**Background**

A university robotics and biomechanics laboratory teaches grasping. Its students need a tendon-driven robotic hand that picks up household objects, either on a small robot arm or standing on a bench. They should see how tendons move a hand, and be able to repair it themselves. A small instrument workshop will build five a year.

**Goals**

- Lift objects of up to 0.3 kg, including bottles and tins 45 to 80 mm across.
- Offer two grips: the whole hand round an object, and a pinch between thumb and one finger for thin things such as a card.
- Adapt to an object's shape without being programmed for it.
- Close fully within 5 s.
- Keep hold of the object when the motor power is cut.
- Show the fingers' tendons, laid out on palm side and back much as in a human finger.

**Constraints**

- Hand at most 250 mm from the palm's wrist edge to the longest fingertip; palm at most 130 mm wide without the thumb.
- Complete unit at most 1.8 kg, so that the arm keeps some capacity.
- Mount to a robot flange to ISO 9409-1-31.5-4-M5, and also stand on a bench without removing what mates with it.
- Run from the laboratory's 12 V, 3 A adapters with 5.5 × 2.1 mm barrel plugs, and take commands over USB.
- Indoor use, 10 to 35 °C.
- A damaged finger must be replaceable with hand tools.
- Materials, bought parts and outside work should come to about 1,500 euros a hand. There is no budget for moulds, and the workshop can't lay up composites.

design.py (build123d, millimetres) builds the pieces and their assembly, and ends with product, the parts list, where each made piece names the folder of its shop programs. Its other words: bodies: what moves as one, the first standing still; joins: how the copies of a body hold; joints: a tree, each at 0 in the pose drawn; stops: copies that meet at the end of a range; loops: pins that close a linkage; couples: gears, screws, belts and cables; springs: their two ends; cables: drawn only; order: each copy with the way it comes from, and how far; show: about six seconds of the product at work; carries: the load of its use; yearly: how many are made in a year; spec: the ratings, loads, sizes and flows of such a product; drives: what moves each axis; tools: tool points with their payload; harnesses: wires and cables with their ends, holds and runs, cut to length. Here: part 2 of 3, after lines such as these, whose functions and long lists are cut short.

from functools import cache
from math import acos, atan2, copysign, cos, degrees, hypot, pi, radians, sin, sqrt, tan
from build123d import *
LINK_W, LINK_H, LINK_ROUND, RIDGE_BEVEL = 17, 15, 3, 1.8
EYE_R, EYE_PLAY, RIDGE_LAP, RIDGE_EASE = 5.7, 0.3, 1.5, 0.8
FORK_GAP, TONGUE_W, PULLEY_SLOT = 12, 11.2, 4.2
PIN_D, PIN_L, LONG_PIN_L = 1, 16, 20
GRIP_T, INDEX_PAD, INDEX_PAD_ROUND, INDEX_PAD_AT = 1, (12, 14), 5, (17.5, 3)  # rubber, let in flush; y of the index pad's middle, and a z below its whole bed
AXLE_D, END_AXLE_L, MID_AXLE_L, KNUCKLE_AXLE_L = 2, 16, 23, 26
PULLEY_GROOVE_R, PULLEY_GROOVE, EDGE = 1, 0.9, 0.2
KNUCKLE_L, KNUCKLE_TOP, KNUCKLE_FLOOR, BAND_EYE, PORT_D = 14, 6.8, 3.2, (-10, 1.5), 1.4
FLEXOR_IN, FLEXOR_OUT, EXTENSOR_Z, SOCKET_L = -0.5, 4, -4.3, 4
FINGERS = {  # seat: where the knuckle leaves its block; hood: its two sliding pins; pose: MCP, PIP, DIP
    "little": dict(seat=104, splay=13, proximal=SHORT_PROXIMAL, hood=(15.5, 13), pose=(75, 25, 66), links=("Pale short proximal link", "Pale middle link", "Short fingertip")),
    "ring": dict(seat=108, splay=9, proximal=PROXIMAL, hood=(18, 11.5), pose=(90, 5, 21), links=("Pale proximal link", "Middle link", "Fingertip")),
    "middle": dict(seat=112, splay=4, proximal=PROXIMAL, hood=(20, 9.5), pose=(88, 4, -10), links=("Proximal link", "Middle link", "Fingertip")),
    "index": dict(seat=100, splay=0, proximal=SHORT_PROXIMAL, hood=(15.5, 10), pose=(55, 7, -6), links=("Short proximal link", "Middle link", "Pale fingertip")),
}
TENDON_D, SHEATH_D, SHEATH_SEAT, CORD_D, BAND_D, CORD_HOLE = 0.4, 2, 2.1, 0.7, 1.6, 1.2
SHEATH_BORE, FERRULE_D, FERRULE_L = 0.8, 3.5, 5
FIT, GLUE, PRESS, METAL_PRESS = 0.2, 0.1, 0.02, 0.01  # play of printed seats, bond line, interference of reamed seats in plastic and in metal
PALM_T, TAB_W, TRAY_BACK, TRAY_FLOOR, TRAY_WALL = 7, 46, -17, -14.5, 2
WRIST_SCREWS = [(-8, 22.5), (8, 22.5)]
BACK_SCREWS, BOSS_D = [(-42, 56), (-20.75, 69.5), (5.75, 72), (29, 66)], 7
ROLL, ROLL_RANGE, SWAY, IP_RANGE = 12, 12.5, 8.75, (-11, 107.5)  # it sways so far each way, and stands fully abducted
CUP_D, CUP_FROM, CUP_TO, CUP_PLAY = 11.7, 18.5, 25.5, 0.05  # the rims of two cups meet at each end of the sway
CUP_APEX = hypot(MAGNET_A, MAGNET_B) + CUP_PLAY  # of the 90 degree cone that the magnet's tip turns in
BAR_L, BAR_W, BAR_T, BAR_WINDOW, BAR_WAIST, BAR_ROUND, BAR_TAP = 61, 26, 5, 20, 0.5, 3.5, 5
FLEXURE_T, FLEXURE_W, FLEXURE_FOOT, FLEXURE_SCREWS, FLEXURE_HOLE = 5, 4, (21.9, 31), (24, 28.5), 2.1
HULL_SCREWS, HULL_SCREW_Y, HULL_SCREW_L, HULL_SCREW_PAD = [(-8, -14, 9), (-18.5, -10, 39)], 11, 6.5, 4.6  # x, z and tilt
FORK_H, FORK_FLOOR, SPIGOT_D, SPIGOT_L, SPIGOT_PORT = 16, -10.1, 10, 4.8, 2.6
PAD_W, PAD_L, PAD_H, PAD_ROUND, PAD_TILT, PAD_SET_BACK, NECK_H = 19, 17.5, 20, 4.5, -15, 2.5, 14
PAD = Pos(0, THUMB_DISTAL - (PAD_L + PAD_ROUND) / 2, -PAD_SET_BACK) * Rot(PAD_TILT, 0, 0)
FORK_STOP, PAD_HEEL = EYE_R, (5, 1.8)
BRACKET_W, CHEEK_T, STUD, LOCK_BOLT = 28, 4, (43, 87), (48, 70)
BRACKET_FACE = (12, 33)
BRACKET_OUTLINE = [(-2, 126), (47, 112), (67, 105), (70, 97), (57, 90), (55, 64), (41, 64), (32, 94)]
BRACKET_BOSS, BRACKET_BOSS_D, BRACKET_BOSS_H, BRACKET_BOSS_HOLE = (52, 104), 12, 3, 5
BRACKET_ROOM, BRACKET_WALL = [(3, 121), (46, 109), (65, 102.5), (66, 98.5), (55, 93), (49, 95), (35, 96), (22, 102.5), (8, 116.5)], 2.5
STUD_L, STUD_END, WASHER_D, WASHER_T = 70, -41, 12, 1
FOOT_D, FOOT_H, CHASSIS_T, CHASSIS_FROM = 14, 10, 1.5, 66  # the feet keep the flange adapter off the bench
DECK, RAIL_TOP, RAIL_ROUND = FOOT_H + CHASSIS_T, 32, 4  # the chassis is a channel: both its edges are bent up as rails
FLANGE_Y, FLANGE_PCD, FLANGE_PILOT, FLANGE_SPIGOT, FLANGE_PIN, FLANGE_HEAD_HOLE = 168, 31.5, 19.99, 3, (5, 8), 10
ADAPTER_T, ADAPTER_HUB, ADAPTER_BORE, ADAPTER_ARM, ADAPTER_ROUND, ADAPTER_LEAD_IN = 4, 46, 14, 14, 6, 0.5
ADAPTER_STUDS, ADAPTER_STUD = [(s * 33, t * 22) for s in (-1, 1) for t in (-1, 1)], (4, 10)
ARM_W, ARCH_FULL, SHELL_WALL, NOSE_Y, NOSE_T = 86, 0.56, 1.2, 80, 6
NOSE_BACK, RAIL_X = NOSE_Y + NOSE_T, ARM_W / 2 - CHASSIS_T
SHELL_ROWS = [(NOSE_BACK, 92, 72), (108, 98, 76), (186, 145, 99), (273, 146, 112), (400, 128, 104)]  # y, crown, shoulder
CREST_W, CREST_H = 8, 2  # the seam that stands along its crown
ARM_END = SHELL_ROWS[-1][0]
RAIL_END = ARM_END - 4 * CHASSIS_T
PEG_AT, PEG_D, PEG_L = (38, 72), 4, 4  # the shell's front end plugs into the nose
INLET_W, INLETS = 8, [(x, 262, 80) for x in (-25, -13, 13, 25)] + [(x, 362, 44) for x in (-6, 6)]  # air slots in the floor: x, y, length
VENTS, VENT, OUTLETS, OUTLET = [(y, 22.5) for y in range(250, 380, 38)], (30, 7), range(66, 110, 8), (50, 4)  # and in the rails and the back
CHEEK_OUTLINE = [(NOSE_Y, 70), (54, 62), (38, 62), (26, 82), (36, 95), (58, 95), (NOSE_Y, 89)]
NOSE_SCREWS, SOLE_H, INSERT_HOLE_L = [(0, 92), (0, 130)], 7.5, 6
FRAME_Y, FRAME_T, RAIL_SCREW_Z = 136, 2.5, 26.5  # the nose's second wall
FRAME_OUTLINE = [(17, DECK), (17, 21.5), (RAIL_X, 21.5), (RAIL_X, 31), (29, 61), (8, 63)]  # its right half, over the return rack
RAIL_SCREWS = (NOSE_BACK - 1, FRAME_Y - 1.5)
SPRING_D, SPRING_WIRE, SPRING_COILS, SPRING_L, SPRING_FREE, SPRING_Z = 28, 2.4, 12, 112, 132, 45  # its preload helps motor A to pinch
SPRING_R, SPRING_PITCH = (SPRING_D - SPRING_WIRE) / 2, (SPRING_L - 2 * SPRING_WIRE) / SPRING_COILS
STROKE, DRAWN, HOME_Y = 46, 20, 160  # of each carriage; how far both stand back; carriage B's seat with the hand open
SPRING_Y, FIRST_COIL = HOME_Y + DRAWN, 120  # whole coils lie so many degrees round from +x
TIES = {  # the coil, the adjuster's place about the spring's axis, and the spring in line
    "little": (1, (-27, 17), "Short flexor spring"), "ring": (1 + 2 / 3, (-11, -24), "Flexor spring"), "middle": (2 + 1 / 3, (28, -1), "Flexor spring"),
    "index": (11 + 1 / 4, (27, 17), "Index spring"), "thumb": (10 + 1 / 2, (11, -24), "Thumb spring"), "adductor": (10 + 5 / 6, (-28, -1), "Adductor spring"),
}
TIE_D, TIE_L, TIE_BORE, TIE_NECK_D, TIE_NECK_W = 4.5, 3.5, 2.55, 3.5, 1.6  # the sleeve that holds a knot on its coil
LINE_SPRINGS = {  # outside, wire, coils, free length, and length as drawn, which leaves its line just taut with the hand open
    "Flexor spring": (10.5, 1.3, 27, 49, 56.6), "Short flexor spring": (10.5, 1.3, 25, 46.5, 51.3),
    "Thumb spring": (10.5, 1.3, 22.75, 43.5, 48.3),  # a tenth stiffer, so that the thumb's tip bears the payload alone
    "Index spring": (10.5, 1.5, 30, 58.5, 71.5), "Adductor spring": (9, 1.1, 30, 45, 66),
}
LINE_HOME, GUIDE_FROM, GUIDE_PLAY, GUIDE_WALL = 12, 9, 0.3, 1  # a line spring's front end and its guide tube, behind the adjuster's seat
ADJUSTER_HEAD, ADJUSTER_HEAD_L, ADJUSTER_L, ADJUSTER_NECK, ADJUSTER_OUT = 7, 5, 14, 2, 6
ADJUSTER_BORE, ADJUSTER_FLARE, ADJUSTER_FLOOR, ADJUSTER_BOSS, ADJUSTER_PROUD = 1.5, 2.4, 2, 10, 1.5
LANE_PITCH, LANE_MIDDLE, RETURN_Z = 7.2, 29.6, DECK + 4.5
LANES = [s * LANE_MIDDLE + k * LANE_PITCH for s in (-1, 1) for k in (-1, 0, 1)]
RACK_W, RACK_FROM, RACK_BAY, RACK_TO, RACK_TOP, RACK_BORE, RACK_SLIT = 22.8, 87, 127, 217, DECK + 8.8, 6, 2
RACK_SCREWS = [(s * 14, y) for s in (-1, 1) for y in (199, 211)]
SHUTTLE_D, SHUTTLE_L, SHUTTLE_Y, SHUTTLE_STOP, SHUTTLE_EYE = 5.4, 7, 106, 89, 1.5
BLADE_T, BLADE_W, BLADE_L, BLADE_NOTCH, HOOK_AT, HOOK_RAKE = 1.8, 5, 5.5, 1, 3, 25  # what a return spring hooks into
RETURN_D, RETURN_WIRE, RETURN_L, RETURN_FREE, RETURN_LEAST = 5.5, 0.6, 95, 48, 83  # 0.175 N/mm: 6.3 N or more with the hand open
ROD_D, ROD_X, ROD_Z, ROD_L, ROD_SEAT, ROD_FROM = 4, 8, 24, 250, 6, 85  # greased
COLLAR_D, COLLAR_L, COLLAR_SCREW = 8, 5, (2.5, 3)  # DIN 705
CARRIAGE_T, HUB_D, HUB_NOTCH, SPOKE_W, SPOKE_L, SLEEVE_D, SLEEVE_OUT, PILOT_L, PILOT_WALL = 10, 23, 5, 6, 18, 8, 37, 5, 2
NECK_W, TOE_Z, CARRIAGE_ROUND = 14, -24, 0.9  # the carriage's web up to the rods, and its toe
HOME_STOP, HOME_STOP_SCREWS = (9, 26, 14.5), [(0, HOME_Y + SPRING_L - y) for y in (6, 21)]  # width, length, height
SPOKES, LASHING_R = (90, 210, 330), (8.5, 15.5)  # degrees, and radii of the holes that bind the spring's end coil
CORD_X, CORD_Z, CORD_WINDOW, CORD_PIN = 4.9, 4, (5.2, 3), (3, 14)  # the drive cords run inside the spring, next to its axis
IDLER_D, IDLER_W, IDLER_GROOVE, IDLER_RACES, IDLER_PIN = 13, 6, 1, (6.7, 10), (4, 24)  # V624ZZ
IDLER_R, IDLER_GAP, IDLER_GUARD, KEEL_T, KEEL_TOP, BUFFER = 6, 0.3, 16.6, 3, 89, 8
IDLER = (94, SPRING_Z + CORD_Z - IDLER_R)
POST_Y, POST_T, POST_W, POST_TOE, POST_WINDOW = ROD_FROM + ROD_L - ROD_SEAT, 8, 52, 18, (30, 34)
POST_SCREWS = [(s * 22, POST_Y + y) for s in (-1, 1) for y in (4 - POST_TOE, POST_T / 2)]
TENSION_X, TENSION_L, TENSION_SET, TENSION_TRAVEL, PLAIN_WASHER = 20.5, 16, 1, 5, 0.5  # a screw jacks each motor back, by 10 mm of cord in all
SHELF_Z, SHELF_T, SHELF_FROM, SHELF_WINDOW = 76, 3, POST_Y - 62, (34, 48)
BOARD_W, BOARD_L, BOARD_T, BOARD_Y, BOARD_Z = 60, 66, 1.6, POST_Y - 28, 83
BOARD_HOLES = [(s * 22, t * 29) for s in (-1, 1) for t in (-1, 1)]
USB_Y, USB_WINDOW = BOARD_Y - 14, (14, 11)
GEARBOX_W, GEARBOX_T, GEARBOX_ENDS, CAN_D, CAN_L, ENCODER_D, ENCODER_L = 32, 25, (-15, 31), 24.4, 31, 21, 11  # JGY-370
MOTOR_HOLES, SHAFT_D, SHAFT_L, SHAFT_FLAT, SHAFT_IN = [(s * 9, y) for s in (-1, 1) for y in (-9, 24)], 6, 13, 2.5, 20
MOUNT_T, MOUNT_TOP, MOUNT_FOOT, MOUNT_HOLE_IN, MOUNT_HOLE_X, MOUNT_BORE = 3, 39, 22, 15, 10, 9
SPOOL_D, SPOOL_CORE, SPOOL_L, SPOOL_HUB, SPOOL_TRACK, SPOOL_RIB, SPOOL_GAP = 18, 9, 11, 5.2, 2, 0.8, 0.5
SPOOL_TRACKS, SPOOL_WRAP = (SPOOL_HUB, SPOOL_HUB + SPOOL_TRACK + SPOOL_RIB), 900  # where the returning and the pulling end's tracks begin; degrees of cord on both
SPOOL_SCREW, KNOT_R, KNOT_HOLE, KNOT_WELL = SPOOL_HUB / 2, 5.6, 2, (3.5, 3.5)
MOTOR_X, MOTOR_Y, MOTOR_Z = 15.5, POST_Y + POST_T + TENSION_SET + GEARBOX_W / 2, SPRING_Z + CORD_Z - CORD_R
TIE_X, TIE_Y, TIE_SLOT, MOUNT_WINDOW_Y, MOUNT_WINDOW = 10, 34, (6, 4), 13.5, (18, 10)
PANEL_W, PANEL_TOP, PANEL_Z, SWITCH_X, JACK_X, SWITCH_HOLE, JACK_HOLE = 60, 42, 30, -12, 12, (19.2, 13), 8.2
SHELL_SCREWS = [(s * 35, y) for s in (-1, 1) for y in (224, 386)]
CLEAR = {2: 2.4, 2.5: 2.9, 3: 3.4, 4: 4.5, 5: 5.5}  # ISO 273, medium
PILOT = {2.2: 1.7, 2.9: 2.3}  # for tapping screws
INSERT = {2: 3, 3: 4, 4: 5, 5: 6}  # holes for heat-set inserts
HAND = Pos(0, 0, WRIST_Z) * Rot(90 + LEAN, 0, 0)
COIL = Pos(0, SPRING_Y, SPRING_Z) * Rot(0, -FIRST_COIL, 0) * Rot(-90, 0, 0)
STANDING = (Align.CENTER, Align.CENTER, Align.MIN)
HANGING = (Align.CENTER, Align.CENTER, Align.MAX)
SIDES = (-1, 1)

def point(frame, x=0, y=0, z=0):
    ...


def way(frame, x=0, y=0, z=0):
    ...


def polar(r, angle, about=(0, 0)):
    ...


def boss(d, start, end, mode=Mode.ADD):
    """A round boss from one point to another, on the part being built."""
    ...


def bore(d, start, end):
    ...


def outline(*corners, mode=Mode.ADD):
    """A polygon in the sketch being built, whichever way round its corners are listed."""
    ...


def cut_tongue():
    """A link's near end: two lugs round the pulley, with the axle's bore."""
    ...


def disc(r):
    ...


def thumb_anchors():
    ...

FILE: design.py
def thumb_end():
    """The thumb's rounded end, with its rubber pad."""
    with BuildPart(mode=Mode.PRIVATE) as end:
        with Locations(PAD):
            Box(PAD_W, PAD_L, PAD_H)
        root = end.faces().sort_by(Axis((0, 0, 0), way(PAD, y=1)))[0]
        fillet([e for e in end.edges() if e not in root.edges()], PAD_ROUND)
    return end.part


def make_thumb_pad():
    """Cut from sheet; its edges are ground to the tip's rounding."""
    with BuildPart() as pad:
        add(thumb_end())
        with Locations(PAD * Pos(0, 0, PAD_H / 2 - GRIP_T + GLUE / 2)):
            Box(2 * PAD_W, 2 * PAD_L, 2 * PAD_H, align=HANGING, mode=Mode.SUBTRACT)
    return pad.part


def make_thumb_tip():
    neck = [point(PAD, 0, 1 - PAD_L / 2, s * NECK_H / 2) for s in SIDES]
    shoulder = point(PAD, 0, -4 - PAD_L / 2, NECK_H / 2)
    with BuildPart() as tip:
        add(thumb_end())
        with Locations(PAD * Pos(0, 0, PAD_H / 2 - GRIP_T)):  # the rubber pad's seat
            Box(2 * PAD_W, 2 * PAD_L, PAD_H, align=STANDING, mode=Mode.SUBTRACT)
        with BuildSketch(Plane.YZ):
            outline(polar(EYE_R - EDGE, -80), *[(p.Y, p.Z) for p in (*neck, shoulder)], polar(EYE_R - EDGE, 60))
            Circle(EYE_R)
        extrude(amount=TONGUE_W / 2, both=True)
        with Locations(Rot(-IP_RANGE[0], 0, 0) * Pos(0, FORK_STOP, -FORK_H / 2)):  # its heel meets the cheeks' ends squarely
            Box(LINK_W, *PAD_HEEL, align=(Align.CENTER, Align.MIN, Align.MIN))
        cut_tongue()
        with Locations(PAD * Pos(0, -PAD_L, 0)):
            Box(PULLEY_SLOT, PAD_L, 2 * PAD_H, mode=Mode.SUBTRACT)
        for p in thumb_anchors():  # wells for the knots, round the anchor pins
            bore(PULLEY_SLOT - 1, p - way(PAD, y=1) * 4, p + way(PAD, y=1) * 2)
            bore(PIN_D + GLUE, (-PAD_W, p.Y, p.Z), (PAD_W, p.Y, p.Z))
    return tip.part


# ---------------------------------------------------------------- Wrist and forearm
def make_wrist_bracket():
    face = [point(HAND, 0, y, TRAY_BACK) for y in BRACKET_FACE]
    with BuildPart() as bracket:
        with BuildSketch(Plane.YZ) as side:
            outline(*[(p.Y, p.Z) for p in face], *BRACKET_OUTLINE)
            fillet(side.vertices(), 3)
            with Locations(STUD, LOCK_BOLT):
                Circle(CLEAR[4] / 2, mode=Mode.SUBTRACT)
        extrude(amount=BRACKET_W / 2, both=True)
        reach = BRACKET_W / 2 + BRACKET_BOSS_H
        boss(BRACKET_BOSS_D, (-reach, *BRACKET_BOSS), (reach, *BRACKET_BOSS))
        fillet([e for e in bracket.edges() if abs(e.center().X) > reach - EDGE], BRACKET_BOSS_H - 0.5)
        with BuildSketch(Plane.YZ) as room:  # it is hollow; the powder leaves by the hole through its bosses
            outline(*BRACKET_ROOM)
            fillet(room.vertices(), 1)
        extrude(amount=BRACKET_W / 2 - BRACKET_WALL, both=True, mode=Mode.SUBTRACT)
        bore(BRACKET_BOSS_HOLE, (-reach, *BRACKET_BOSS), (reach, *BRACKET_BOSS))
        for x, y in WRIST_SCREWS:
            bore(INSERT[5], point(HAND, x, y, TRAY_BACK), point(HAND, x, y, TRAY_BACK - 10))
    return bracket.part


def arch(y, crown, shoulder, wall=0.0):
    """The forearm's section."""
    half, foot = ARM_W / 2 - wall, DECK - wall
    with BuildSketch(Plane.XZ.offset(-y)) as section:
        with BuildLine():
            rise = crown - shoulder - wall
            for s in SIDES:
                Bezier((s * half, shoulder), (s * half, shoulder + ARCH_FULL * rise), (s * ARCH_FULL * half, crown - wall), (0, crown - wall))
            Polyline((-half, shoulder), (-half, foot), (half, foot), (half, shoulder))
        make_face()
    return section.sketch.face()


def on_coil(turns):
    """A place on the coupling spring's wire, in the spring's coordinates: x points outward, z along the wire."""
    return Rot(0, 0, 360 * turns) * Pos(SPRING_R, 0, SPRING_WIRE + SPRING_PITCH * turns) * Rot(degrees(atan2(SPRING_PITCH, 2 * pi * SPRING_R)) - 90, 0, 0)


def tie_point(name):
    """Where a tendon's leader leaves its sleeve on the coupling spring."""
    return point(COIL * on_coil(TIES[name][0]), (TIE_NECK_D + CORD_D) / 2)


def adjuster_seat(name):
    """Its z points forward, straight away from the tie, so that the tendon leaves the adjuster in line."""
    x, z = TIES[name][1]
    seat = Vector(x, NOSE_Y - ADJUSTER_PROUD, SPRING_Z + z)
    return Plane(seat, z_dir=seat - tie_point(name)).location


def rod_point(side, y):
    return side * ROD_X, y, SPRING_Z + ROD_Z


def rail_room(length):
    """What the chassis's rails take, from their front end on."""
    with BuildSketch(Plane.XZ.offset(-CHASSIS_FROM), mode=Mode.PRIVATE) as rails:
        for s in SIDES:
            outline(*[(s * x, z) for x, z in ((RAIL_X - CHASSIS_T, DECK), (ARM_W, DECK), (ARM_W, RAIL_TOP + FIT), (RAIL_X, RAIL_TOP + FIT), (RAIL_X, DECK + CHASSIS_T))])
    extrude(rails.sketch, amount=length, dir=(0, 1, 0), mode=Mode.SUBTRACT)


def rail_screws(side):
    """On the inside of a rail, with z pointing outward."""
    return [Pos(side * RAIL_X, y, RAIL_SCREW_Z) * Rot(0, side * 90, 0) for y in RAIL_SCREWS]


def make_forearm_nose():
    """The bulkhead where the sheaths end; the wrist bracket is bolted fast between its cheeks. A keel and six guide tubes for the line springs
    join it to a second wall, and both walls are screwed to the chassis's rails. The keel holds the idlers and stops carriage B at its cord."""
    home, back, pull, half = HOME_Y - CARRIAGE_T, FRAME_Y + FRAME_T, SPRING_Z + CORD_Z, IDLER_PIN[1] / 2
    guides = [(adjuster_seat(name), LINE_SPRINGS[spring][0] + 2 * GUIDE_PLAY) for name, (_, _, spring) in TIES.items()]
    with BuildPart() as nose:
        with BuildSketch(Plane.YZ.offset(BRACKET_W / 2)) as cheek:
            outline(*CHEEK_OUTLINE)
            fillet([v for v in cheek.vertices() if v.X < NOSE_Y], 6)
            with Locations(STUD, LOCK_BOLT):
                Circle(CLEAR[4] / 2, mode=Mode.SUBTRACT)
        extrude(amount=CHEEK_T)
        mirror(about=Plane.YZ)
        extrude(arch(*SHELL_ROWS[0]), amount=NOSE_T, dir=(0, -1, 0))
        rail_room(NOSE_BACK - CHASSIS_FROM)
        for seat, d in guides:
            boss(d + 2 * GUIDE_WALL, point(seat, z=-NOSE_T), point(seat, z=NOSE_Y - home))
        split(bisect_by=Plane.XZ.offset(-back))
        with BuildSketch(Plane.XZ.offset(-back)):
            outline(*FRAME_OUTLINE, *[(-x, z) for x, z in FRAME_OUTLINE[::-1]])
            with Locations((0, IDLER[1])):  # for the idlers and the cords
                RectangleRounded(2 * CORD_X + IDLER_W + 1, IDLER_D + 1, 1, mode=Mode.SUBTRACT)
        extrude(amount=FRAME_T)
        with BuildSketch(Plane.YZ):
            outline((NOSE_BACK, DECK), (back, DECK), (back, pull - 2 * BUFFER), (home, pull - BUFFER / 2), (home, pull + BUFFER / 2), (back, FRAME_OUTLINE[-1][1]), (NOSE_BACK, KEEL_TOP))
        extrude(amount=KEEL_T / 2, both=True)
        with BuildSketch(Plane.YZ):  # it closes round each idler, so that a slack cord stays in the groove
            with Locations(IDLER):
                Circle(IDLER_GUARD / 2)
                Rectangle(IDLER[0] - NOSE_BACK, IDLER_GUARD, align=(Align.MAX, Align.CENTER))
        extrude(amount=half, both=True)
        with BuildSketch(*[Plane.YZ.offset(s * CORD_X) for s in SIDES]):
            with Locations(IDLER):
                Circle(IDLER_D / 2 + IDLER_GAP)
                Rectangle(IDLER_GUARD, IDLER_D + 2 * IDLER_GAP, align=(Align.MIN, Align.CENTER))
        extrude(amount=CORD_X - KEEL_T / 2, both=True, mode=Mode.SUBTRACT)
        boss(IDLER_RACES[0], (-half, *IDLER), (half, *IDLER))
        for s in SIDES:
            bore(IDLER_D, *[(s * CORD_X + t * (IDLER_W + FIT) / 2, *IDLER) for t in SIDES])
            boss(SLEEVE_D + 1, rod_point(s, NOSE_BACK), rod_point(s, ROD_FROM + ROD_SEAT))
            bore(ROD_D + FIT / 2, rod_point(s, ROD_FROM), rod_point(s, ROD_FROM + ROD_SEAT))
            bore(PEG_D + 2 * FIT, *[(s * PEG_AT[0], y, PEG_AT[1]) for y in (NOSE_BACK, NOSE_BACK - PEG_L - 0.5)])
            for seat in rail_screws(s):
                boss(BOSS_D + 1.5, seat.position, point(seat, z=-SOLE_H))
                bore(INSERT[3], seat.position, point(seat, z=-INSERT_HOLE_L))
        bore(IDLER_PIN[0] - PRESS, (-half, *IDLER), (half, *IDLER))
        for x, y in NOSE_SCREWS:
            boss(BOSS_D + 1, (x, y, DECK), (x, y, DECK + SOLE_H))
            bore(INSERT[3], (x, y, DECK), (x, y, DECK + INSERT_HOLE_L))
        for seat, d in guides:
            boss(ADJUSTER_BOSS, seat.position, point(seat, z=-2 * ADJUSTER_PROUD))
            bore(INSERT[4], seat.position, point(seat, z=-2 * NOSE_T))
            bore(d, point(seat, z=-GUIDE_FROM), point(seat, z=NOSE_Y - home))
        bore(CLEAR[5], (half, *IDLER), (ARM_W / 2, *IDLER))  # the way of the idler pin and its reamer
        mouths = [edge for edge in nose.edges().filter_by(GeomType.ELLIPSE) if abs(edge.center().Y - back) < GLUE and edge.is_closed]
        chamfer(mouths, GUIDE_WALL / 2)
        for x in LANES:
            bore(SHEATH_SEAT, (x, NOSE_Y, RETURN_Z), (x, NOSE_Y + SOCKET_L, RETURN_Z))
            bore(PORT_D, (x, NOSE_Y, RETURN_Z), (x, NOSE_BACK, RETURN_Z))
    return nose.part


def make_forearm_shell():
    inner = [*SHELL_ROWS[:-1], (ARM_END - SHELL_WALL, *SHELL_ROWS[-1][1:])]
    crown = [(y, z) for y, z, _ in SHELL_ROWS[1:-1]]
    with BuildPart() as shell:
        loft([arch(*row) for row in SHELL_ROWS], ruled=True)
        with BuildSketch(Plane.YZ):
            outline(*[(y, z + CREST_H) for y, z in crown], *[(y, z - CREST_W) for y, z in crown[::-1]])
        extrude(amount=CREST_W / 2, both=True)
        loft([arch(*row, SHELL_WALL) for row in inner], ruled=True, mode=Mode.SUBTRACT)
        for x, y in SHELL_SCREWS:
            boss(BOSS_D, (x, y, DECK), (x, y, RAIL_TOP + BOSS_D))
            with Locations((copysign((abs(x) + RAIL_X + 1) / 2, x), y, RAIL_TOP + FIT)):
                Box(RAIL_X + 1 - abs(x), BOSS_D - 1, BOSS_D - FIT, align=STANDING)
            bore(PILOT[2.9], (x, y, DECK), (x, y, RAIL_TOP + BOSS_D))
        rail_room(RAIL_END + 2 * FIT - CHASSIS_FROM)
        for s in SIDES:
            for d, length in ((BOSS_D + 1.5, 2 * PEG_L), (PEG_D, -PEG_L)):
                boss(d, *[(s * PEG_AT[0], y, PEG_AT[1]) for y in (NOSE_BACK, NOSE_BACK + length)])
        chamfer(shell.edges().group_by(Axis.Y)[0], 0.6)
        with Locations((0, ARM_END, 0)):
            Box(PANEL_W + 4 * FIT, 4 * SHELL_WALL, PANEL_TOP + 2 * FIT, align=STANDING, mode=Mode.SUBTRACT)
        with BuildSketch(Plane.XZ.offset(-ARM_END)):
            with Locations(*[(0, z) for z in OUTLETS]):
                SlotOverall(*OUTLET)
        extrude(amount=SHELL_WALL, mode=Mode.SUBTRACT)
        with BuildSketch(Plane.YZ):  # for the controller's USB lead
            with Locations((USB_Y, BOARD_Z + 7)):
                RectangleRounded(*USB_WINDOW, 2)
        extrude(amount=ARM_W, mode=Mode.SUBTRACT)
    return shell.part


def flange_screws():
    return [polar(FLANGE_PCD / 2, angle) for angle in range(45, 360, 90)]


def flange_holes():
    """In the chassis: room for the heads of the robot's four screws, and the studs' holes."""
    return [(x, FLANGE_Y + y, d) for spots, d in ((flange_screws(), FLANGE_HEAD_HOLE), (ADAPTER_STUDS, ADAPTER_STUD[0])) for x, y in spots]


def adapter_outline():
    with BuildSketch(mode=Mode.PRIVATE) as plan:
        Circle(ADAPTER_HUB / 2)
        for stud in ADAPTER_STUDS[:2]:
            SlotCenterPoint((0, 0), stud, ADAPTER_ARM)
        fillet([v for v in plan.vertices() if hypot(v.X, v.Y) < ADAPTER_HUB / 2 + EDGE and abs(v.Y) > EDGE], ADAPTER_ROUND)
    return plan.sketch


def make_flange_adapter():
    """Its face z = 0 mates with ISO 9409-1-31.5-4-M5. It is screwed to the robot first, by four M5 x 10 from its open top;
    the chassis's studs then drop through its arms, and take their nuts from below, clear of the robot's flange."""
    with BuildPart() as adapter:
        extrude(adapter_outline(), amount=ADAPTER_T)
        Cylinder(FLANGE_PILOT / 2, FLANGE_SPIGOT, align=HANGING)
        chamfer(adapter.edges().sort_by(Axis.Z)[0], ADAPTER_LEAD_IN)
        Hole(ADAPTER_BORE / 2)
        for spots, d in ((flange_screws(), CLEAR[5]), (ADAPTER_STUDS, CLEAR[4]), ([(0, -FLANGE_PCD / 2)], FLANGE_PIN[0] - PRESS)):
            with Locations(*spots):
                Hole(d / 2)
    return adapter.part


def mount_screws():
    return [(s * (MOTOR_X + MOUNT_HOLE_IN), MOTOR_Y + t * MOUNT_HOLE_X) for s in SIDES for t in SIDES]


def chassis_holes():
    return NOSE_SCREWS + RACK_SCREWS + HOME_STOP_SCREWS + POST_SCREWS + SHELL_SCREWS


def mount_slots():
    return [(x, y - TENSION_SET + TENSION_TRAVEL / 2) for x, y in mount_screws()]


def angle_section(corner, leg_x, leg_y, t):
    """A bent sheet seen on edge: its outer corner and signed legs; the inner radius is its thickness."""
    (x, y), dx, dy = corner, copysign(t, leg_x), copysign(t, leg_y)
    with BuildSketch() as section:
        outline((x, y), (x + leg_x, y), (x + leg_x, y + dy), (x + dx, y + dy), (x + dx, y + leg_y), (x, y + leg_y))
        fillet(section.vertices().sort_by_distance((x + dx, y + dy, 0))[0], t)
        fillet(section.vertices().sort_by_distance((x, y, 0))[0], 2 * t)
    return section.sketch


def make_chassis():
    with BuildPart() as chassis:
        for s in SIDES:
            half = angle_section((s * ARM_W / 2, FOOT_H), -s * ARM_W / 2, RAIL_TOP - FOOT_H, CHASSIS_T)
            extrude(Plane.XZ.offset(-CHASSIS_FROM) * half, amount=RAIL_END - CHASSIS_FROM, dir=(0, 1, 0))
        fillet(chassis.edges().filter_by(Axis.X).group_by(Axis.Z)[-1], RAIL_ROUND)
        extrude(Plane.YZ * angle_section((ARM_END, FOOT_H), RAIL_END - ARM_END, PANEL_TOP - FOOT_H, CHASSIS_T), amount=PANEL_W / 2, both=True)
        with Locations(*chassis_holes()):
            Hole(CLEAR[3] / 2)
        for y in RAIL_SCREWS:
            bore(CLEAR[3], (-ARM_W, y, RAIL_SCREW_Z), (ARM_W, y, RAIL_SCREW_Z))
        with BuildSketch():
            with Locations(*mount_slots()):
                SlotCenterToCenter(TENSION_TRAVEL, CLEAR[3], rotation=90)
        extrude(amount=DECK, mode=Mode.SUBTRACT)
        for x, y, d in flange_holes():
            bore(d, (x, y, 0), (x, y, DECK))
        for x, y, length in INLETS:
            with Locations((x, y)):
                Box(INLET_W, length, DECK, align=STANDING, mode=Mode.SUBTRACT)
        with Locations(*[(0, y, z) for y, z in VENTS]):
            Box(2 * ARM_W, *VENT, mode=Mode.SUBTRACT)
        with BuildSketch(Plane.XZ.offset(-ARM_END)):
            with Locations((SWITCH_X, PANEL_Z)):
                Rectangle(*SWITCH_HOLE)
            with Locations((JACK_X, PANEL_Z)):
                Circle(JACK_HOLE / 2)
        extrude(amount=CHASSIS_T, mode=Mode.SUBTRACT)
    return chassis.part


def make_adjuster():
    """A hollow M4 screw. Its head is the sheath's ferrule, with a floor as wide as the tube's wall; the tendon leaves it by a flared mouth."""
    with BuildPart() as adjuster:
        with BuildSketch(Plane.XZ):
            r, top, flare = ADJUSTER_HEAD / 2, ADJUSTER_HEAD_L, (ADJUSTER_FLARE - ADJUSTER_BORE) / 2 / tan(radians(30))
            floor = top - SOCKET_L
            drill_point = [(d / 2, floor - ADJUSTER_FLOOR - d / 2 / tan(radians(59))) for d in (SHEATH_BORE, ADJUSTER_BORE)]
            outline((ADJUSTER_BORE / 2, flare - ADJUSTER_L), (ADJUSTER_FLARE / 2, -ADJUSTER_L), (1.5, -ADJUSTER_L), (2, 0.5 - ADJUSTER_L), (2, 0), (r - EDGE, 0), (r, EDGE),
                    (r, top - EDGE), (r - EDGE, top), (SHEATH_SEAT / 2, top), (SHEATH_SEAT / 2, floor), (SHEATH_BORE / 2, floor), *drill_point)
        revolve(axis=Axis.Z)
    return adjuster.part


def hook_blade():
    """Along z from its root. The notch is raked, so that the pull seats the spring's hook."""
    with BuildSketch(Plane.XZ, mode=Mode.PRIVATE) as blade:
        Rectangle(BLADE_W, BLADE_L, align=(Align.CENTER, Align.MIN))
        root = (0, HOOK_AT - (BLADE_NOTCH - RETURN_WIRE) / 2)
        SlotCenterPoint(polar(BLADE_W / 2, -HOOK_RAKE, root), root, BLADE_NOTCH, mode=Mode.SUBTRACT)
    return blade.sketch


def make_return_rack():
    """Three lanes at each side of the drive. Behind its slit bore each lane is open: a spring is unhooked there, and its shuttle lifted out with the tendon on it."""
    end = SHUTTLE_Y + SHUTTLE_L + RETURN_L + 2 * HOOK_AT
    with BuildPart() as rack:
        with BuildSketch(*[Plane.YZ.offset(s * LANE_MIDDLE) for s in SIDES]):
            low = RETURN_Z - RACK_SLIT / 2
            outline((RACK_FROM, DECK), (RACK_TO, DECK), (RACK_TO, RACK_TOP), (end, RACK_TOP), (end, low), (RACK_BAY, low), (RACK_BAY, RACK_TOP), (RACK_FROM, RACK_TOP))
        extrude(amount=RACK_W / 2, both=True)
        rail_room(RACK_TO - CHASSIS_FROM)
        with Locations(*[(0, y, DECK) for x, y in RACK_SCREWS if x > 0]):
            Box(2 * LANE_MIDDLE - RACK_W, BOSS_D, RACK_TOP - DECK, align=STANDING)
        for x in LANES:
            bore(RACK_BORE, (x, SHUTTLE_STOP, RETURN_Z), (x, end, RETURN_Z))
            extrude(Plane((x, end, RETURN_Z), x_dir=(0, 0, 1), z_dir=(0, -1, 0)) * hook_blade(), amount=BLADE_T / 2, both=True)
        with Locations(*[(x, RACK_FROM, low) for x in LANES]):
            Box(RACK_SLIT, 2 * (RACK_BAY - RACK_FROM), RACK_TOP, align=STANDING, mode=Mode.SUBTRACT)
        with Locations(*RACK_SCREWS):
            Hole(PILOT[2.9] / 2)
    return rack.part


def make_shuttle():
    with BuildPart() as shuttle:
        Cylinder(SHUTTLE_D / 2, SHUTTLE_L, align=STANDING)
        chamfer(shuttle.edges().filter_by(GeomType.CIRCLE).sort_by(Axis.Z)[0], 0.5)
        bore(SHUTTLE_EYE, (0, -SHUTTLE_D, SHUTTLE_L / 2), (0, SHUTTLE_D, SHUTTLE_L / 2))
        with Locations(*[(0, s * SHUTTLE_D / 2, 0) for s in SIDES]):  # the tendon's loop lies sunk in these
            Box(BLADE_NOTCH, 2 * BLADE_NOTCH, SHUTTLE_L, mode=Mode.SUBTRACT)
        extrude(Pos(0, 0, SHUTTLE_L) * hook_blade(), amount=BLADE_T / 2, both=True)
    return shuttle.part

def coil(d, wire, length):
    with BuildPart() as spring:
        Cylinder(d / 2, length, align=STANDING)
        Hole(d / 2 - wire)
    return spring.part


def make_return_spring():
    return coil(RETURN_D, RETURN_WIRE, RETURN_L)


def make_coupling_spring():
    with BuildPart() as spring:
        turn = Solid.sweep(on_coil(0) * disc(SPRING_WIRE / 2), Edge.make_helix(SPRING_PITCH, SPRING_PITCH, SPRING_R, (0, 0, SPRING_WIRE)), is_frenet=True)
        with Locations(*[(0, 0, k * SPRING_PITCH) for k in range(SPRING_COILS)]):
            add(turn)
        with BuildSketch(*[Plane.XY.offset(z).rotated((0, 0, 180)) for z in (0, SPRING_L - 1.4 * SPRING_WIRE)]):
            Circle(SPRING_D / 2 + GLUE / 2)
            Circle(SPRING_D / 2 - SPRING_WIRE - GLUE / 2, mode=Mode.SUBTRACT)
        extrude(amount=1.4 * SPRING_WIRE)
    return spring.part


def make_tie_sleeve():
    """Run along the coupling spring's wire to its place, and crimped there; a tendon's leader is knotted in its neck."""
    with BuildPart() as sleeve:
        with BuildSketch(Plane.XZ):
            with Locations(((TIE_D + TIE_BORE) / 4, 0)):
                Rectangle((TIE_D - TIE_BORE) / 2, TIE_L)
            with Locations((TIE_D / 2, 0)):
                Rectangle(TIE_D - TIE_NECK_D, TIE_NECK_W, mode=Mode.SUBTRACT)
        revolve(axis=Axis.Z)
    return sleeve.part


def make_line_spring(piece):
    d, wire, _, _, length = LINE_SPRINGS[piece]
    return coil(d, wire, length)


def make_carriage():
    """The spring is bound to three spokes on its face y = 0, and the tendons pass between them. Both ends of its drive cord have spliced eyes,
    round a steel pin across one window; the other carriage's cord passes the second. As carriage A it homes above and below the cord, with its head and its toe."""
    pilot = SPRING_D / 2 - SPRING_WIRE - FIT
    with BuildPart() as carriage:
        with BuildSketch(Plane.XZ) as plate:
            Circle(HUB_D / 2)
            with PolarLocations(SPOKE_L / 2, len(SPOKES), SPOKES[0]):
                RectangleRounded(SPOKE_L, SPOKE_W, 1)
            RectangleRounded(SPOKE_W, -TOE_Z, 1, align=(Align.CENTER, Align.MAX))
            Rectangle(NECK_W, ROD_Z, align=(Align.CENTER, Align.MIN))
            with Locations((0, ROD_Z)):
                SlotCenterToCenter(2 * ROD_X, SLEEVE_D)
            fillet([plate.vertices().sort_by_distance((s * NECK_W / 2, ROD_Z - SLEEVE_D / 2, 0))[0] for s in SIDES], CARRIAGE_ROUND)
            with Locations(*[(s * CORD_X, -HUB_NOTCH - HUB_D / 4) for s in SIDES]):  # the cords' lower runs pass on both sides of the toe
                SlotOverall(HUB_D / 2, 2 * CORD_X - SPOKE_W, rotation=90, mode=Mode.SUBTRACT)
            with Locations(*[(s * CORD_X, CORD_Z) for s in SIDES]):
                RectangleRounded(*CORD_WINDOW, 1, mode=Mode.SUBTRACT)
            with Locations((-ROD_X, ROD_Z)):  # the second rod only keeps it from turning
                SlotCenterToCenter(0.6, ROD_D + 2 * FIT, mode=Mode.SUBTRACT)
        extrude(amount=CARRIAGE_T)
        with BuildSketch(Plane.XZ):
            with PolarLocations(pilot, len(SPOKES), SPOKES[0]):
                Rectangle(2 * PILOT_WALL, SPOKE_W)
            Circle(pilot, mode=Mode.INTERSECT)
        extrude(amount=-PILOT_L)
        for x, z in (polar(r, a) for r in LASHING_R for a in SPOKES):
            bore(SHUTTLE_EYE, (x, -CARRIAGE_T, z), (x, 0, z))
        d, length = CORD_PIN
        bore(d + GLUE, *[(CORD_X, -CARRIAGE_T / 2, z) for z in (TOE_Z, length - HUB_NOTCH)])
        boss(SLEEVE_D, (ROD_X, 0, ROD_Z), (ROD_X, SLEEVE_OUT, ROD_Z))
        bore(ROD_D + FIT / 2, (ROD_X, -CARRIAGE_T, ROD_Z), (ROD_X, SLEEVE_OUT, ROD_Z))
    return carriage.part


def make_home_stop():
    """Stands on the chassis under the coupling spring, and meets carriage A's toe."""
    (width, length, height), face = HOME_STOP, HOME_Y + SPRING_L
    with BuildPart() as block:
        with BuildSketch(Plane.YZ):
            outline((face, DECK), (face, DECK + height), (face - SOLE_H, DECK + height), (face - length, DECK + SOLE_H), (face - length, DECK))
        extrude(amount=width / 2, both=True)
        for x, y in HOME_STOP_SCREWS:
            bore(INSERT[3], (x, y, DECK), (x, y, DECK + INSERT_HOLE_L))
    return block.part


def make_guide_rod():
    with BuildPart() as rod:
        Cylinder(ROD_D / 2, ROD_L, align=STANDING)
    return rod.part


def make_rod_post():
    """The rods stand on the floors of their seats, as struts from the nose to the motors, which its two tension screws bear on. It carries the controller on a shelf."""
    back, top = POST_Y + POST_T, SHELF_Z + SHELF_T
    with BuildPart() as post:
        with BuildSketch(Plane.YZ) as side:
            outline((POST_Y, DECK), (back, DECK), (back, top), (SHELF_FROM, top), (SHELF_FROM, SHELF_Z), (POST_Y, SHELF_Z))
            fillet(side.vertices().sort_by_distance((POST_Y, SHELF_Z, 0))[0], 2)
        extrude(amount=POST_W / 2, both=True)
        with BuildSketch(Plane.YZ.offset(POST_W / 2 - SHELF_T), Plane.YZ.offset(-POST_W / 2)):
            outline((SHELF_FROM, SHELF_Z), (POST_Y, SHELF_Z), (POST_Y, SHELF_Z - 12))
        extrude(amount=SHELF_T)
        with BuildSketch(Plane.YZ.offset(POST_W / 2 - POST_T), Plane.YZ.offset(-POST_W / 2)):
            outline((POST_Y, DECK), (POST_Y - POST_TOE, DECK), (POST_Y - POST_TOE, DECK + SOLE_H), (POST_Y, DECK + POST_TOE))
        extrude(amount=POST_T)
        with BuildSketch(Plane.XZ.offset(-back)):  # for the cords
            with Locations((0, SPRING_Z + CORD_Z + 2.5)):
                RectangleRounded(*POST_WINDOW, 4, align=(Align.CENTER, Align.MAX))
        extrude(amount=POST_T, mode=Mode.SUBTRACT)
        with BuildSketch(Plane.XY.offset(SHELF_Z)):
            with Locations((0, (SHELF_FROM + POST_Y) / 2)):
                RectangleRounded(*SHELF_WINDOW, 4)
        extrude(amount=SHELF_T, mode=Mode.SUBTRACT)
        for s in SIDES:
            bore(ROD_D + FIT / 2, rod_point(s, POST_Y), rod_point(s, POST_Y + ROD_SEAT))
            for d, depth in ((CLEAR[4], POST_T), (INSERT[4], INSERT_HOLE_L)):  # the load presses each insert onto its shoulder
                bore(d, *[(s * TENSION_X, y, SPRING_Z + CORD_Z) for y in (back, back - depth)])
        for x, y in BOARD_HOLES:
            boss(BOSS_D, (x, BOARD_Y + y, top), (x, BOARD_Y + y, BOARD_Z))
            bore(INSERT[3], (x, BOARD_Y + y, BOARD_Z), (x, BOARD_Y + y, BOARD_Z - 5.5))
        for x, y in POST_SCREWS:
            bore(INSERT[3], (x, y, DECK), (x, y, DECK + INSERT_HOLE_L))
    return post.part


def make_motor_mount():
    """In the gearmotor's coordinates; its foot is turned in under the gearbox."""
    floor = DECK - MOTOR_Z
    with BuildPart() as mount:
        extrude(Plane.YZ * angle_section((floor, MOUNT_T), MOUNT_TOP - floor, -MOUNT_FOOT - MOUNT_T, MOUNT_T), amount=GEARBOX_W / 2, both=True)
        Hole(MOUNT_BORE / 2)
        with Locations(*MOTOR_HOLES):
            Hole(CLEAR[3] / 2)
        with Locations(*[(s * TIE_X, TIE_Y) for s in SIDES]):
            Box(*TIE_SLOT, MOUNT_T, align=STANDING, mode=Mode.SUBTRACT)
        with Locations((0, MOUNT_WINDOW_Y)):
            Box(*MOUNT_WINDOW, MOUNT_T, align=STANDING, mode=Mode.SUBTRACT)
        for s in SIDES:
            bore(3, (s * MOUNT_HOLE_X, floor, -MOUNT_HOLE_IN), (s * MOUNT_HOLE_X, floor + MOUNT_T, -MOUNT_HOLE_IN))
    return mount.part


def make_spool():
    """The cord's two ends wind opposite ways, so each has a track of its own."""
    with BuildPart() as spool:
        with BuildSketch(Plane.XZ) as section:
            outline((SHAFT_D / 2, 0), (SPOOL_D / 2, 0), (SPOOL_D / 2, SPOOL_L), (SHAFT_D / 2, SPOOL_L))
            chamfer(section.vertices(), EDGE)
            with Locations(*[(SPOOL_CORE / 2, z) for z in SPOOL_TRACKS]):
                Rectangle(SPOOL_D, SPOOL_TRACK, align=Align.MIN, mode=Mode.SUBTRACT)
        revolve(axis=Axis.Z)
        bore(3, (0, 0, SPOOL_SCREW), (0, SPOOL_D, SPOOL_SCREW))
        for d, depth in ((KNOT_HOLE, SPOOL_TRACKS[1]), KNOT_WELL):  # the knot in the cord's middle lies sunk in the well; the pulling end goes on through the rib
            bore(d, (0, -KNOT_R, 0), (0, -KNOT_R, depth))
        with Locations((0, -KNOT_R, KNOT_WELL[1])):
            Cone(KNOT_WELL[0] / 2, 0, KNOT_WELL[0] / 2 / tan(radians(59)), align=STANDING, mode=Mode.SUBTRACT)
    return spool.part


def make_controller_board():
    with BuildPart() as board:
        with BuildSketch():
            Rectangle(BOARD_W, BOARD_L)
            with Locations(*BOARD_HOLES):
                Circle(3.2 / 2, mode=Mode.SUBTRACT)
        extrude(amount=BOARD_T)
    return board.part


# ---------------------------------------------------------------- Bought parts
def make_gearmotor():
    low, high = GEARBOX_ENDS
    with BuildPart() as motor:
        with BuildSketch():
            with Locations((0, (low + high) / 2)):
                RectangleRounded(GEARBOX_W, high - low, 3)
        extrude(amount=-GEARBOX_T)
        boss(CAN_D, (0, high, -GEARBOX_T / 2), (0, high + CAN_L, -GEARBOX_T / 2))
        boss(ENCODER_D, (0, high + CAN_L, -GEARBOX_T / 2), (0, high + CAN_L + ENCODER_L, -GEARBOX_T / 2))
        bore(SHAFT_D + 0.05, (0, 0, 0), (0, 0, -SHAFT_IN))
        for x, y in MOTOR_HOLES:
            bore(3, (x, y, 0), (x, y, -6))
    return motor.part


def make_gearmotor_shaft():
    with BuildPart() as shaft:
        boss(SHAFT_D - 0.02, (0, 0, -SHAFT_IN), (0, 0, SHAFT_L))
        with Locations((0, SHAFT_FLAT, 2)):
            Box(SHAFT_D, SHAFT_D, SHAFT_L, align=(Align.CENTER, Align.MIN, Align.MIN), mode=Mode.SUBTRACT)
    return shaft.part


def ring(bore_d, d, width, align=Align.CENTER):
    with BuildPart() as part:
        Cylinder(d / 2, width, align=(Align.CENTER, Align.CENTER, align))
        Hole(bore_d / 2)
    return part.part


def inner_ring(bore_d, race_in, race_out, width):
    """With the balls and shields, which lie sunk between the rings."""
    with BuildPart() as part:
        Cylinder(race_in / 2, width)
        Cylinder(race_out / 2 - 0.02, width - 0.6)
        Hole(bore_d / 2)
    return part.part


def make_idler_wheel():
    with BuildPart() as wheel:
        with BuildSketch(Plane.XZ):
            r, half = IDLER_D / 2, IDLER_W / 2
            outline((IDLER_RACES[1] / 2, -half), (r, -half), (r, -IDLER_GROOVE), (r - IDLER_GROOVE, 0), (r, IDLER_GROOVE), (r, half), (IDLER_RACES[1] / 2, half))
        revolve(axis=Axis.Z)
    return wheel.part


def dowel(d, length, align=STANDING):
    with BuildPart() as pin:
        Cylinder(d / 2, length, align=align)
        chamfer(pin.edges().filter_by(GeomType.CIRCLE), d / 10)
    return pin.part


def e_clip(groove, d, thick):
    with BuildPart() as clip:
        with BuildSketch():
            Circle(d / 2)
            Circle(groove / 2, mode=Mode.SUBTRACT)
            outline((0, 0.4 * groove), (d / 2, 0.5 * groove), (d / 2, -0.5 * groove), (0, -0.4 * groove), mode=Mode.SUBTRACT)
            with Locations(*[polar(groove / 2, s * 120) for s in SIDES]):
                Circle(groove / 4, mode=Mode.SUBTRACT)
        extrude(amount=thick)
    return clip.part


def screw(d, length, head_d, head_h, key=0, dome=0.15, tip=0):
    """With a hexagon socket of that key, or else a cross recess."""
    with BuildPart() as part:
        Cylinder(head_d / 2, head_h, align=STANDING)
        fillet(part.edges().sort_by(Axis.Z)[-1], dome * head_h)
        Cylinder(d / 2, length - tip, align=HANGING)
        if tip:
            with Locations((0, 0, -length)):
                Cone(d / 10, d / 2, tip, align=STANDING)
        with BuildSketch(Plane.XY.offset(head_h)):
            if key:
                RegularPolygon(key / 2, 6, major_radius=False)
            else:
                Rectangle(d, d / 4)
                Rectangle(d / 4, d)
        extrude(amount=-0.6 * head_h, mode=Mode.SUBTRACT)
    return part.part


def nut(d, flats, height, collar=0):
    with BuildPart() as part:
        Cylinder(flats / sqrt(3), height, align=STANDING)
        chamfer(part.edges().filter_by(GeomType.CIRCLE), flats / 16)
        with BuildSketch():
            RegularPolygon(flats / 2, 6, major_radius=False)
        extrude(amount=height, mode=Mode.INTERSECT)
        if collar:
            Cylinder(0.45 * flats, height + collar, align=STANDING)
        Hole(d / 2)
    return part.part


def make_switch():
    """Without the barbs that snap it into the panel."""
    with BuildPart() as switch:
        Box(21, 15, 2, align=STANDING)
        Box(19, 12.7, 11, align=HANGING)
        with Locations((-3.5, 0, 0), (3.5, 0, 0)):
            Box(0.8, 4.8, 17.1, align=HANGING)
        with BuildSketch(Plane.XZ):
            outline((-8.3, 2), (8.3, 2), (8.3, 5.1), (-8.3, 3.1))
        extrude(amount=5, both=True)
    return switch.part


def make_jack():
    with BuildPart() as jack:
        Cylinder(5, 2, align=STANDING)
        Cylinder(4, 8, align=HANGING)
        Cylinder(3.25, 13, align=HANGING)
        bore(5.6, (0, 0, 2), (0, 0, -7.5))
        boss(2, (0, 0, 0.5), (0, 0, -7.5))
    return jack.part


def make_stop_collar():
    with BuildPart() as collar:
        add(ring(ROD_D, COLLAR_D, COLLAR_L))
        bore(COLLAR_SCREW[0], (0, 0, 0), (0, -COLLAR_D, 0))
    return collar.part


def make_clinch_stud():
    """Without its flush head, which lies sunk in the sheet."""
    d, length = ADAPTER_STUD
    with BuildPart() as stud:
        Cylinder(d / 2, length, align=STANDING)
        chamfer(stud.edges().sort_by(Axis.Z)[-1], 0.45)
    return stud.part


def make_foot():
    with BuildPart() as foot:
        Cone(0.42 * FOOT_D, FOOT_D / 2, FOOT_H, align=HANGING)
    return foot.part


# ---------------------------------------------------------------- Bill of pieces
AMBER, PALE, DARK_AMBER, OLIVE, GREY, BLACK, WHITE = (f"#{c} plastic" for c in ("d39f3c", "dcd49c", "7a4416", "6f6c5c", "44464c", "1d1d1f", "e6e2da"))
DARK_STEEL, STEEL, ANODISED, LINE = "blackened steel", "stainless steel", "#34353a anodised", "#26301f plastic"
MOTOR = "DC worm gear motor JGY-370 12 V 30 rpm, 1.3 A stall, with magnetic encoder"
MOTOR_AMPS = 0.58  # the bridges' limit
BEARING, IDLER_BEARING = "miniature ball bearing MR52ZZ 2x5x2.5", "V-groove ball bearing V624ZZ 4x13x6"


def made(folder, material, finish, **more):
    return {"folder": folder, "material": material, "finish": finish, **more}


def bought(name, finish=STEEL, **more):
    return {"bought": name, "finish": finish, **more}


def thread(d, start, end, male=False):
    return {"male": male, "d": d, "pitch": {2: 0.4, 2.5: 0.45, 3: 0.5, 4: 0.7}[d], "from": start, "to": end}


MOUNT_THREADS = [thread(3, *[(s * MOUNT_HOLE_X, DECK - MOTOR_Z + t, -MOUNT_HOLE_IN) for t in (0, MOUNT_T)]) for s in SIDES]
BAR_THREADS = [thread(2, *[(s * x, 0, s * (BAR_W / 2 - t)) for t in (0, BAR_TAP)]) for s in SIDES for x in FLEXURE_SCREWS]
PIECES = {
    "Palm": made("palm", "PLA", WHITE),
    "Back plate": made("back_plate", "PLA", BLACK),
    "Sheath comb": made("sheath_comb", "PLA", WHITE),
    "Metacarpal": made("metacarpal", "resin", DARK_AMBER),
    **{f"{name.title()} knuckle": made(f"{name}_knuckle", "resin", PALE if name == "little" else AMBER) for name in FINGERS},
    "Pale short proximal link": made("short_proximal_link", "resin", PALE),
    "Short proximal link": made("short_proximal_link", "resin", AMBER),
    "Pale proximal link": made("proximal_link", "resin", PALE),
    "Proximal link": made("proximal_link", "resin", AMBER),
    "Pale middle link": made("middle_link", "resin", PALE),
    "Middle link": made("middle_link", "resin", AMBER),
    "Pale fingertip": made("index_fingertip", "resin", PALE),
    "Fingertip": made("fingertip", "resin", AMBER),
    "Short fingertip": made("short_fingertip", "resin", AMBER),
    "Fingernail": made("nail", "resin", "#e2c277 plastic"),
    "Index pad": made("index_pad", "rubber", "black rubber"),
    "Joint pulley": made("joint_pulley", "aluminium 6061-T6", "aluminium"),
    "End pulley": made("end_pulley", "aluminium 6061-T6", "aluminium"),
    "Outboard pulley": made("outboard_pulley", "aluminium 6061-T6", "aluminium"),
    "Knuckle axle": made("knuckle_axle", "stainless steel 303", STEEL),
    "Middle axle": made("middle_axle", "stainless steel 303", STEEL),
    "Hood pin": made("hood_pin", "stainless steel 303", STEEL),
    "Thumb base": made("thumb_base", "PLA", OLIVE),
    "Magnet cup": made("magnet_cup", "brass C360", "brass", threads=[thread(3, (0, 0, CUP_TO), (0, 0, CUP_APEX - 1.5))]),
    "Tie bar": made("tie_bar", "aluminium 6061-T6", ANODISED, threads=BAR_THREADS),
    "Flexure": made("flexure", "PP", OLIVE),
    "Thumb linkage": made("thumb_linkage", "PLA", OLIVE),
    "Thumb hull": made("thumb_hull", "PLA", GREY),
    "Thumb fork": made("thumb_fork", "aluminium 6061-T6", ANODISED),
    "Thumb tip": made("thumb_tip", "PLA", GREY),
    "Thumb pad": made("thumb_pad", "rubber", "black rubber"),
    "Wrist bracket": made("wrist_bracket", "PA12", WHITE),
    "Forearm nose": made("forearm_nose", "PA12", BLACK),
    "Forearm shell": made("forearm_shell", "PA12", BLACK),
    "Chassis": made("chassis", "aluminium 5052-H32", ANODISED),
    "Flange adapter": made("flange_adapter", "aluminium 6061-T6", ANODISED),
    "Adjuster": made("adjuster", "brass C360", "brass", threads=[thread(4, (0, 0, -ADJUSTER_NECK), (0, 0, -ADJUSTER_L), male=True)]),
    "Ferrule": made("ferrule", "brass C360", "brass"),
    "Return rack": made("return_rack", "PA12", WHITE),
    "Shuttle": made("shuttle", "PA12", BLACK),
    "Return spring": made("return_spring", "spring steel", "steel"),
    "Abductor spring": made("abductor_spring", "spring steel", "steel"),
    "Coupling spring": made("coupling_spring", "spring steel", "steel"),
    "Tie sleeve": made("tie_sleeve", "brass C260", "brass"),
    **{piece: made(piece.lower().replace(" ", "_"), "spring steel", "steel") for piece in LINE_SPRINGS},
    "Carriage": made("carriage", "PA12", WHITE),
    "Home stop": made("home_stop", "PA12", BLACK),
    "Rod post": made("rod_post", "PA12", BLACK),
    "Motor mount": made("motor_mount", "aluminium 5052-H32", "aluminium", threads=MOUNT_THREADS),
    "Spool": made("spool", "aluminium 6061-T6", "aluminium", threads=[thread(3, (0, SPOOL_D / 2, SPOOL_SCREW), (0, SHAFT_D / 2, SPOOL_SCREW))]),
    "Controller board": made("controller_board", "FR4", "green"),
    "Magnet": bought("polished ferrite ellipsoid magnet 42 x 15.2", DARK_STEEL, material="ferrite", grams=25),
    "Gearmotor": bought(MOTOR, grams=160, threads=[thread(3, (x, y, 0), (x, y, -6)) for x, y in MOTOR_HOLES]),
    "Gearmotor shaft": bought(MOTOR, grams=8),
    "Guide rod": bought(f"hardened and ground linear shaft {ROD_D} h6 x {ROD_L}", material="steel"),
    "Bearing outer ring": bought(BEARING, material="steel", grams=0.12),
    "Bearing inner ring": bought(BEARING, material="steel", grams=0.07),
    "Idler wheel": bought(IDLER_BEARING, material="steel", grams=2.6),
    "Idler inner ring": bought(IDLER_BEARING, material="steel", grams=1.4),
    "End axle": bought(f"ISO2338 {AXLE_D}x{END_AXLE_L}"),
    "Tendon pin": bought(f"ISO2338 {PIN_D}x{PIN_L}"),
    "Long tendon pin": bought(f"ISO2338 {PIN_D}x{LONG_PIN_L}"),
    "Idler pin": bought("ISO2338 {}x{}".format(*IDLER_PIN)),
    "Stop collar": bought(f"shaft collar DIN 705 A {ROD_D}", material="steel", threads=[thread(COLLAR_SCREW[0], (0, -COLLAR_D / 2, 0), (0, -ROD_D / 2, 0))]),
    "Collar screw": bought("ISO4026 M{}x{}".format(*COLLAR_SCREW), DARK_STEEL),
    "Cord pin": bought("ISO2338 {}x{}".format(*CORD_PIN)),
    "Flange pin": bought("ISO2338 {}x{}".format(*FLANGE_PIN)),
    "Clinch stud": bought("STUD M{}x{}".format(*ADAPTER_STUD)),
    "Adapter nut": bought("ISO4032 M4"),  # set with thread locker
    "Tension screw": bought(f"ISO4762 M4x{TENSION_L}"),
    "Axle clip": bought("DIN6799 1.5", DARK_STEEL),
    "Hood clip": bought("DIN6799 2.3", DARK_STEEL),
    "Block screw": bought("ISO7380 M2.5x18"),
    "Heel screw": bought("ISO7380 M2.5x10"),
    "Block washer": bought("ISO7089 M2.5"),
    "Block nut": bought("ISO4032 M2.5"),
    "Wrist screw": bought("ISO4762 M5x25", DARK_STEEL),
    "Wrist insert": bought("INSERT M5x8", "brass"),
    "Adjuster insert": bought("INSERT M4x6", "brass"),
    "Insert": bought("INSERT M3x4", "brass"),
    "Comb screw": bought("TAPPING 2.2x13"),
    "Hull screw": bought(f"TAPPING 2.2x{HULL_SCREW_L}"),
    "Flexure screw": bought("ISO4762 M2x8"),
    "Cover screw": bought("TAPPING 2.9x16", DARK_STEEL),
    "Shell screw": bought("TAPPING 2.9x9.5"),
    "Short screw": bought("ISO7380 M3x5", DARK_STEEL),
    "Frame screw": bought("ISO7380 M3x6"),
    "Long screw": bought("ISO7380 M3x8"),
    "Cup screw": bought("ISO4762 M3x8", DARK_STEEL),
    "Mount washer": bought("ISO7089 M3"),
    "Set screw": bought("ISO4026 M3x5", DARK_STEEL),  # set with thread locker
    "Wrist stud": bought(f"ROD M4x{STUD_L}"),
    "Lock bolt": bought("ISO4762 M4x45"),
    "Wrist washer": bought("large washer ISO 7093 M4", material="steel"),
    "Wrist nut": bought("ISO10511 M4"),
    "Lock nut": bought("ISO4035 M4"),
    "Stop switch": bought("SWITCH rocker", "#c0281e plastic"),
    "Supply socket": bought("JACK 5.5x2.1"),
    "Socket nut": bought("ISO4035 M8x1"),
    "Foot": bought(f"FOOT {FOOT_D}x{FOOT_H}", "black rubber"),
}

# ---------------------------------------------------------------- Placing
places, bodies = {}, {"frame": []}
joins, joints, stops, loops, couples, springs, cables, tools = ([] for _ in range(8))
take_up = {name: [] for name in TIES}  # the joints that each tendon closes, in turn, and its arm at each
ALONG_X, ALONG_Y, OVER = Rot(0, 90, 0), Rot(-90, 0, 0), Rot(180, 0, 0)
FRONT_SEAT, REAR_SEAT = Pos(0, SPRING_Y, SPRING_Z), Pos(0, SPRING_Y + SPRING_L, SPRING_Z)
SHUTTLES = [f"{name} shuttle" for name in (*FINGERS, "abductor", "thumb")]
UP, DOWN, FORE, AFT = (0, 0, 1), (0, 0, -1), (0, -1, 0), (0, 1, 0)


def put(piece, place, body="frame"):
    """Places one copy on a body, and gives its name."""
    places.setdefault(piece, []).append(place)
    name = f"{piece}-{len(places[piece])}"
    bodies.setdefault(body, []).append(name)
    return name


def step(copies, coming_from=None, travel=30):
    return {"put": [copies] if isinstance(copies, str) else copies, **({"from": coming_from, "travel": travel} if coming_from else {})}


def along(piece, *frames, body="frame", join=None, to=None, travel=30):
    """A step that brings parallel copies in along their own z."""
    copies = [put(piece, frame, body) for frame in frames]
    joins.extend([copy, to, join] for copy in copies if join)
    return step(copies, way(frames[0], z=1), travel)


def group(name, steps, coming_from=None, travel=30):
    return [{"group": name, "steps": steps}, step("@" + name, coming_from, travel)]


def joint(name, kind, on, moves, frame, axis, limits, at=0, **more):
    """Limits count from the straight digit; at is where the joint stands as drawn."""
    joints.append({"name": name, "type": kind, "on": on, "moves": moves, "at": frame.position, "axis": way(frame, *axis), "range": [v - at for v in limits], **more})


def pulled(follower, driver, ratio):
    couples.append({"follows": follower, "drive": driver, "ratio": ratio, "cable": True})


def closed_by(tendon_name, arm, between):
    """The joint just listed is closed by that tendon, until the work or one of its two stops ends its travel."""
    hinge = joints[-1]
    hinge["holds_by"] = "load"
    take_up[tendon_name].append((hinge, arm))
    pulled(f"{tendon_name} line", hinge["name"], radians(arm))
    stops.extend({"joint": hinge["name"], "at": end, "between": pair} for end, pair in zip(hinge["range"], between))


def cord(d, finish, *stations, stiffness=0):
    """Through (body, point) stations: with stiffness 0 it runs taut along its long legs, with 2 it curves evenly."""
    spots = [Vector(p) for _, p in stations]
    legs = [(b - a) / (b - a).length**stiffness for a, b in zip(spots, spots[1:])]
    ways = [(a + b).normalized() for a, b in zip(legs[:1] + legs, legs + legs[-1:])]
    cables.append({"d": d, "finish": finish, "through": [[body, p, w] for (body, _), p, w in zip(stations, spots, ways)]})


def tendon(*stations):
    cord(TENDON_D, LINE, *stations, stiffness=1)


def sheath(*stations):
    cord(SHEATH_D, "#c9d2dc plastic", *stations, stiffness=2)


def on(body, frame, *spots):
    return [(body, point(frame, *p)) for p in spots]


def bow(start, out, end, into):
    """The curve that a sheath takes between two seats; the longer out and into, the further it keeps their ways."""
    curve = Edge.make_bezier(start, start + out, end - into, end)
    return [("frame", curve @ (k / 8)) for k in range(9)]


def round_pulley(body, frame, r, before, after, side):
    """Where a line between two stations lies on a pulley, on the palm's side (1) or the back (-1); nowhere if it has lifted off."""
    ends = [point(frame.inverse(), *p) for _, p in (before, after)]
    (first, lead), (last, trail) = ((degrees(atan2(side * p.Z, p.Y)), degrees(acos(r / hypot(p.Y, p.Z)))) for p in ends)
    first, last = first % 360 - lead, last + trail
    turns = 1 + int(first - last) // 40
    return on(body, frame, *[(0, *polar(r, side * (first + (last - first) * k / turns))) for k in range(turns + 1)]) if first > last else []
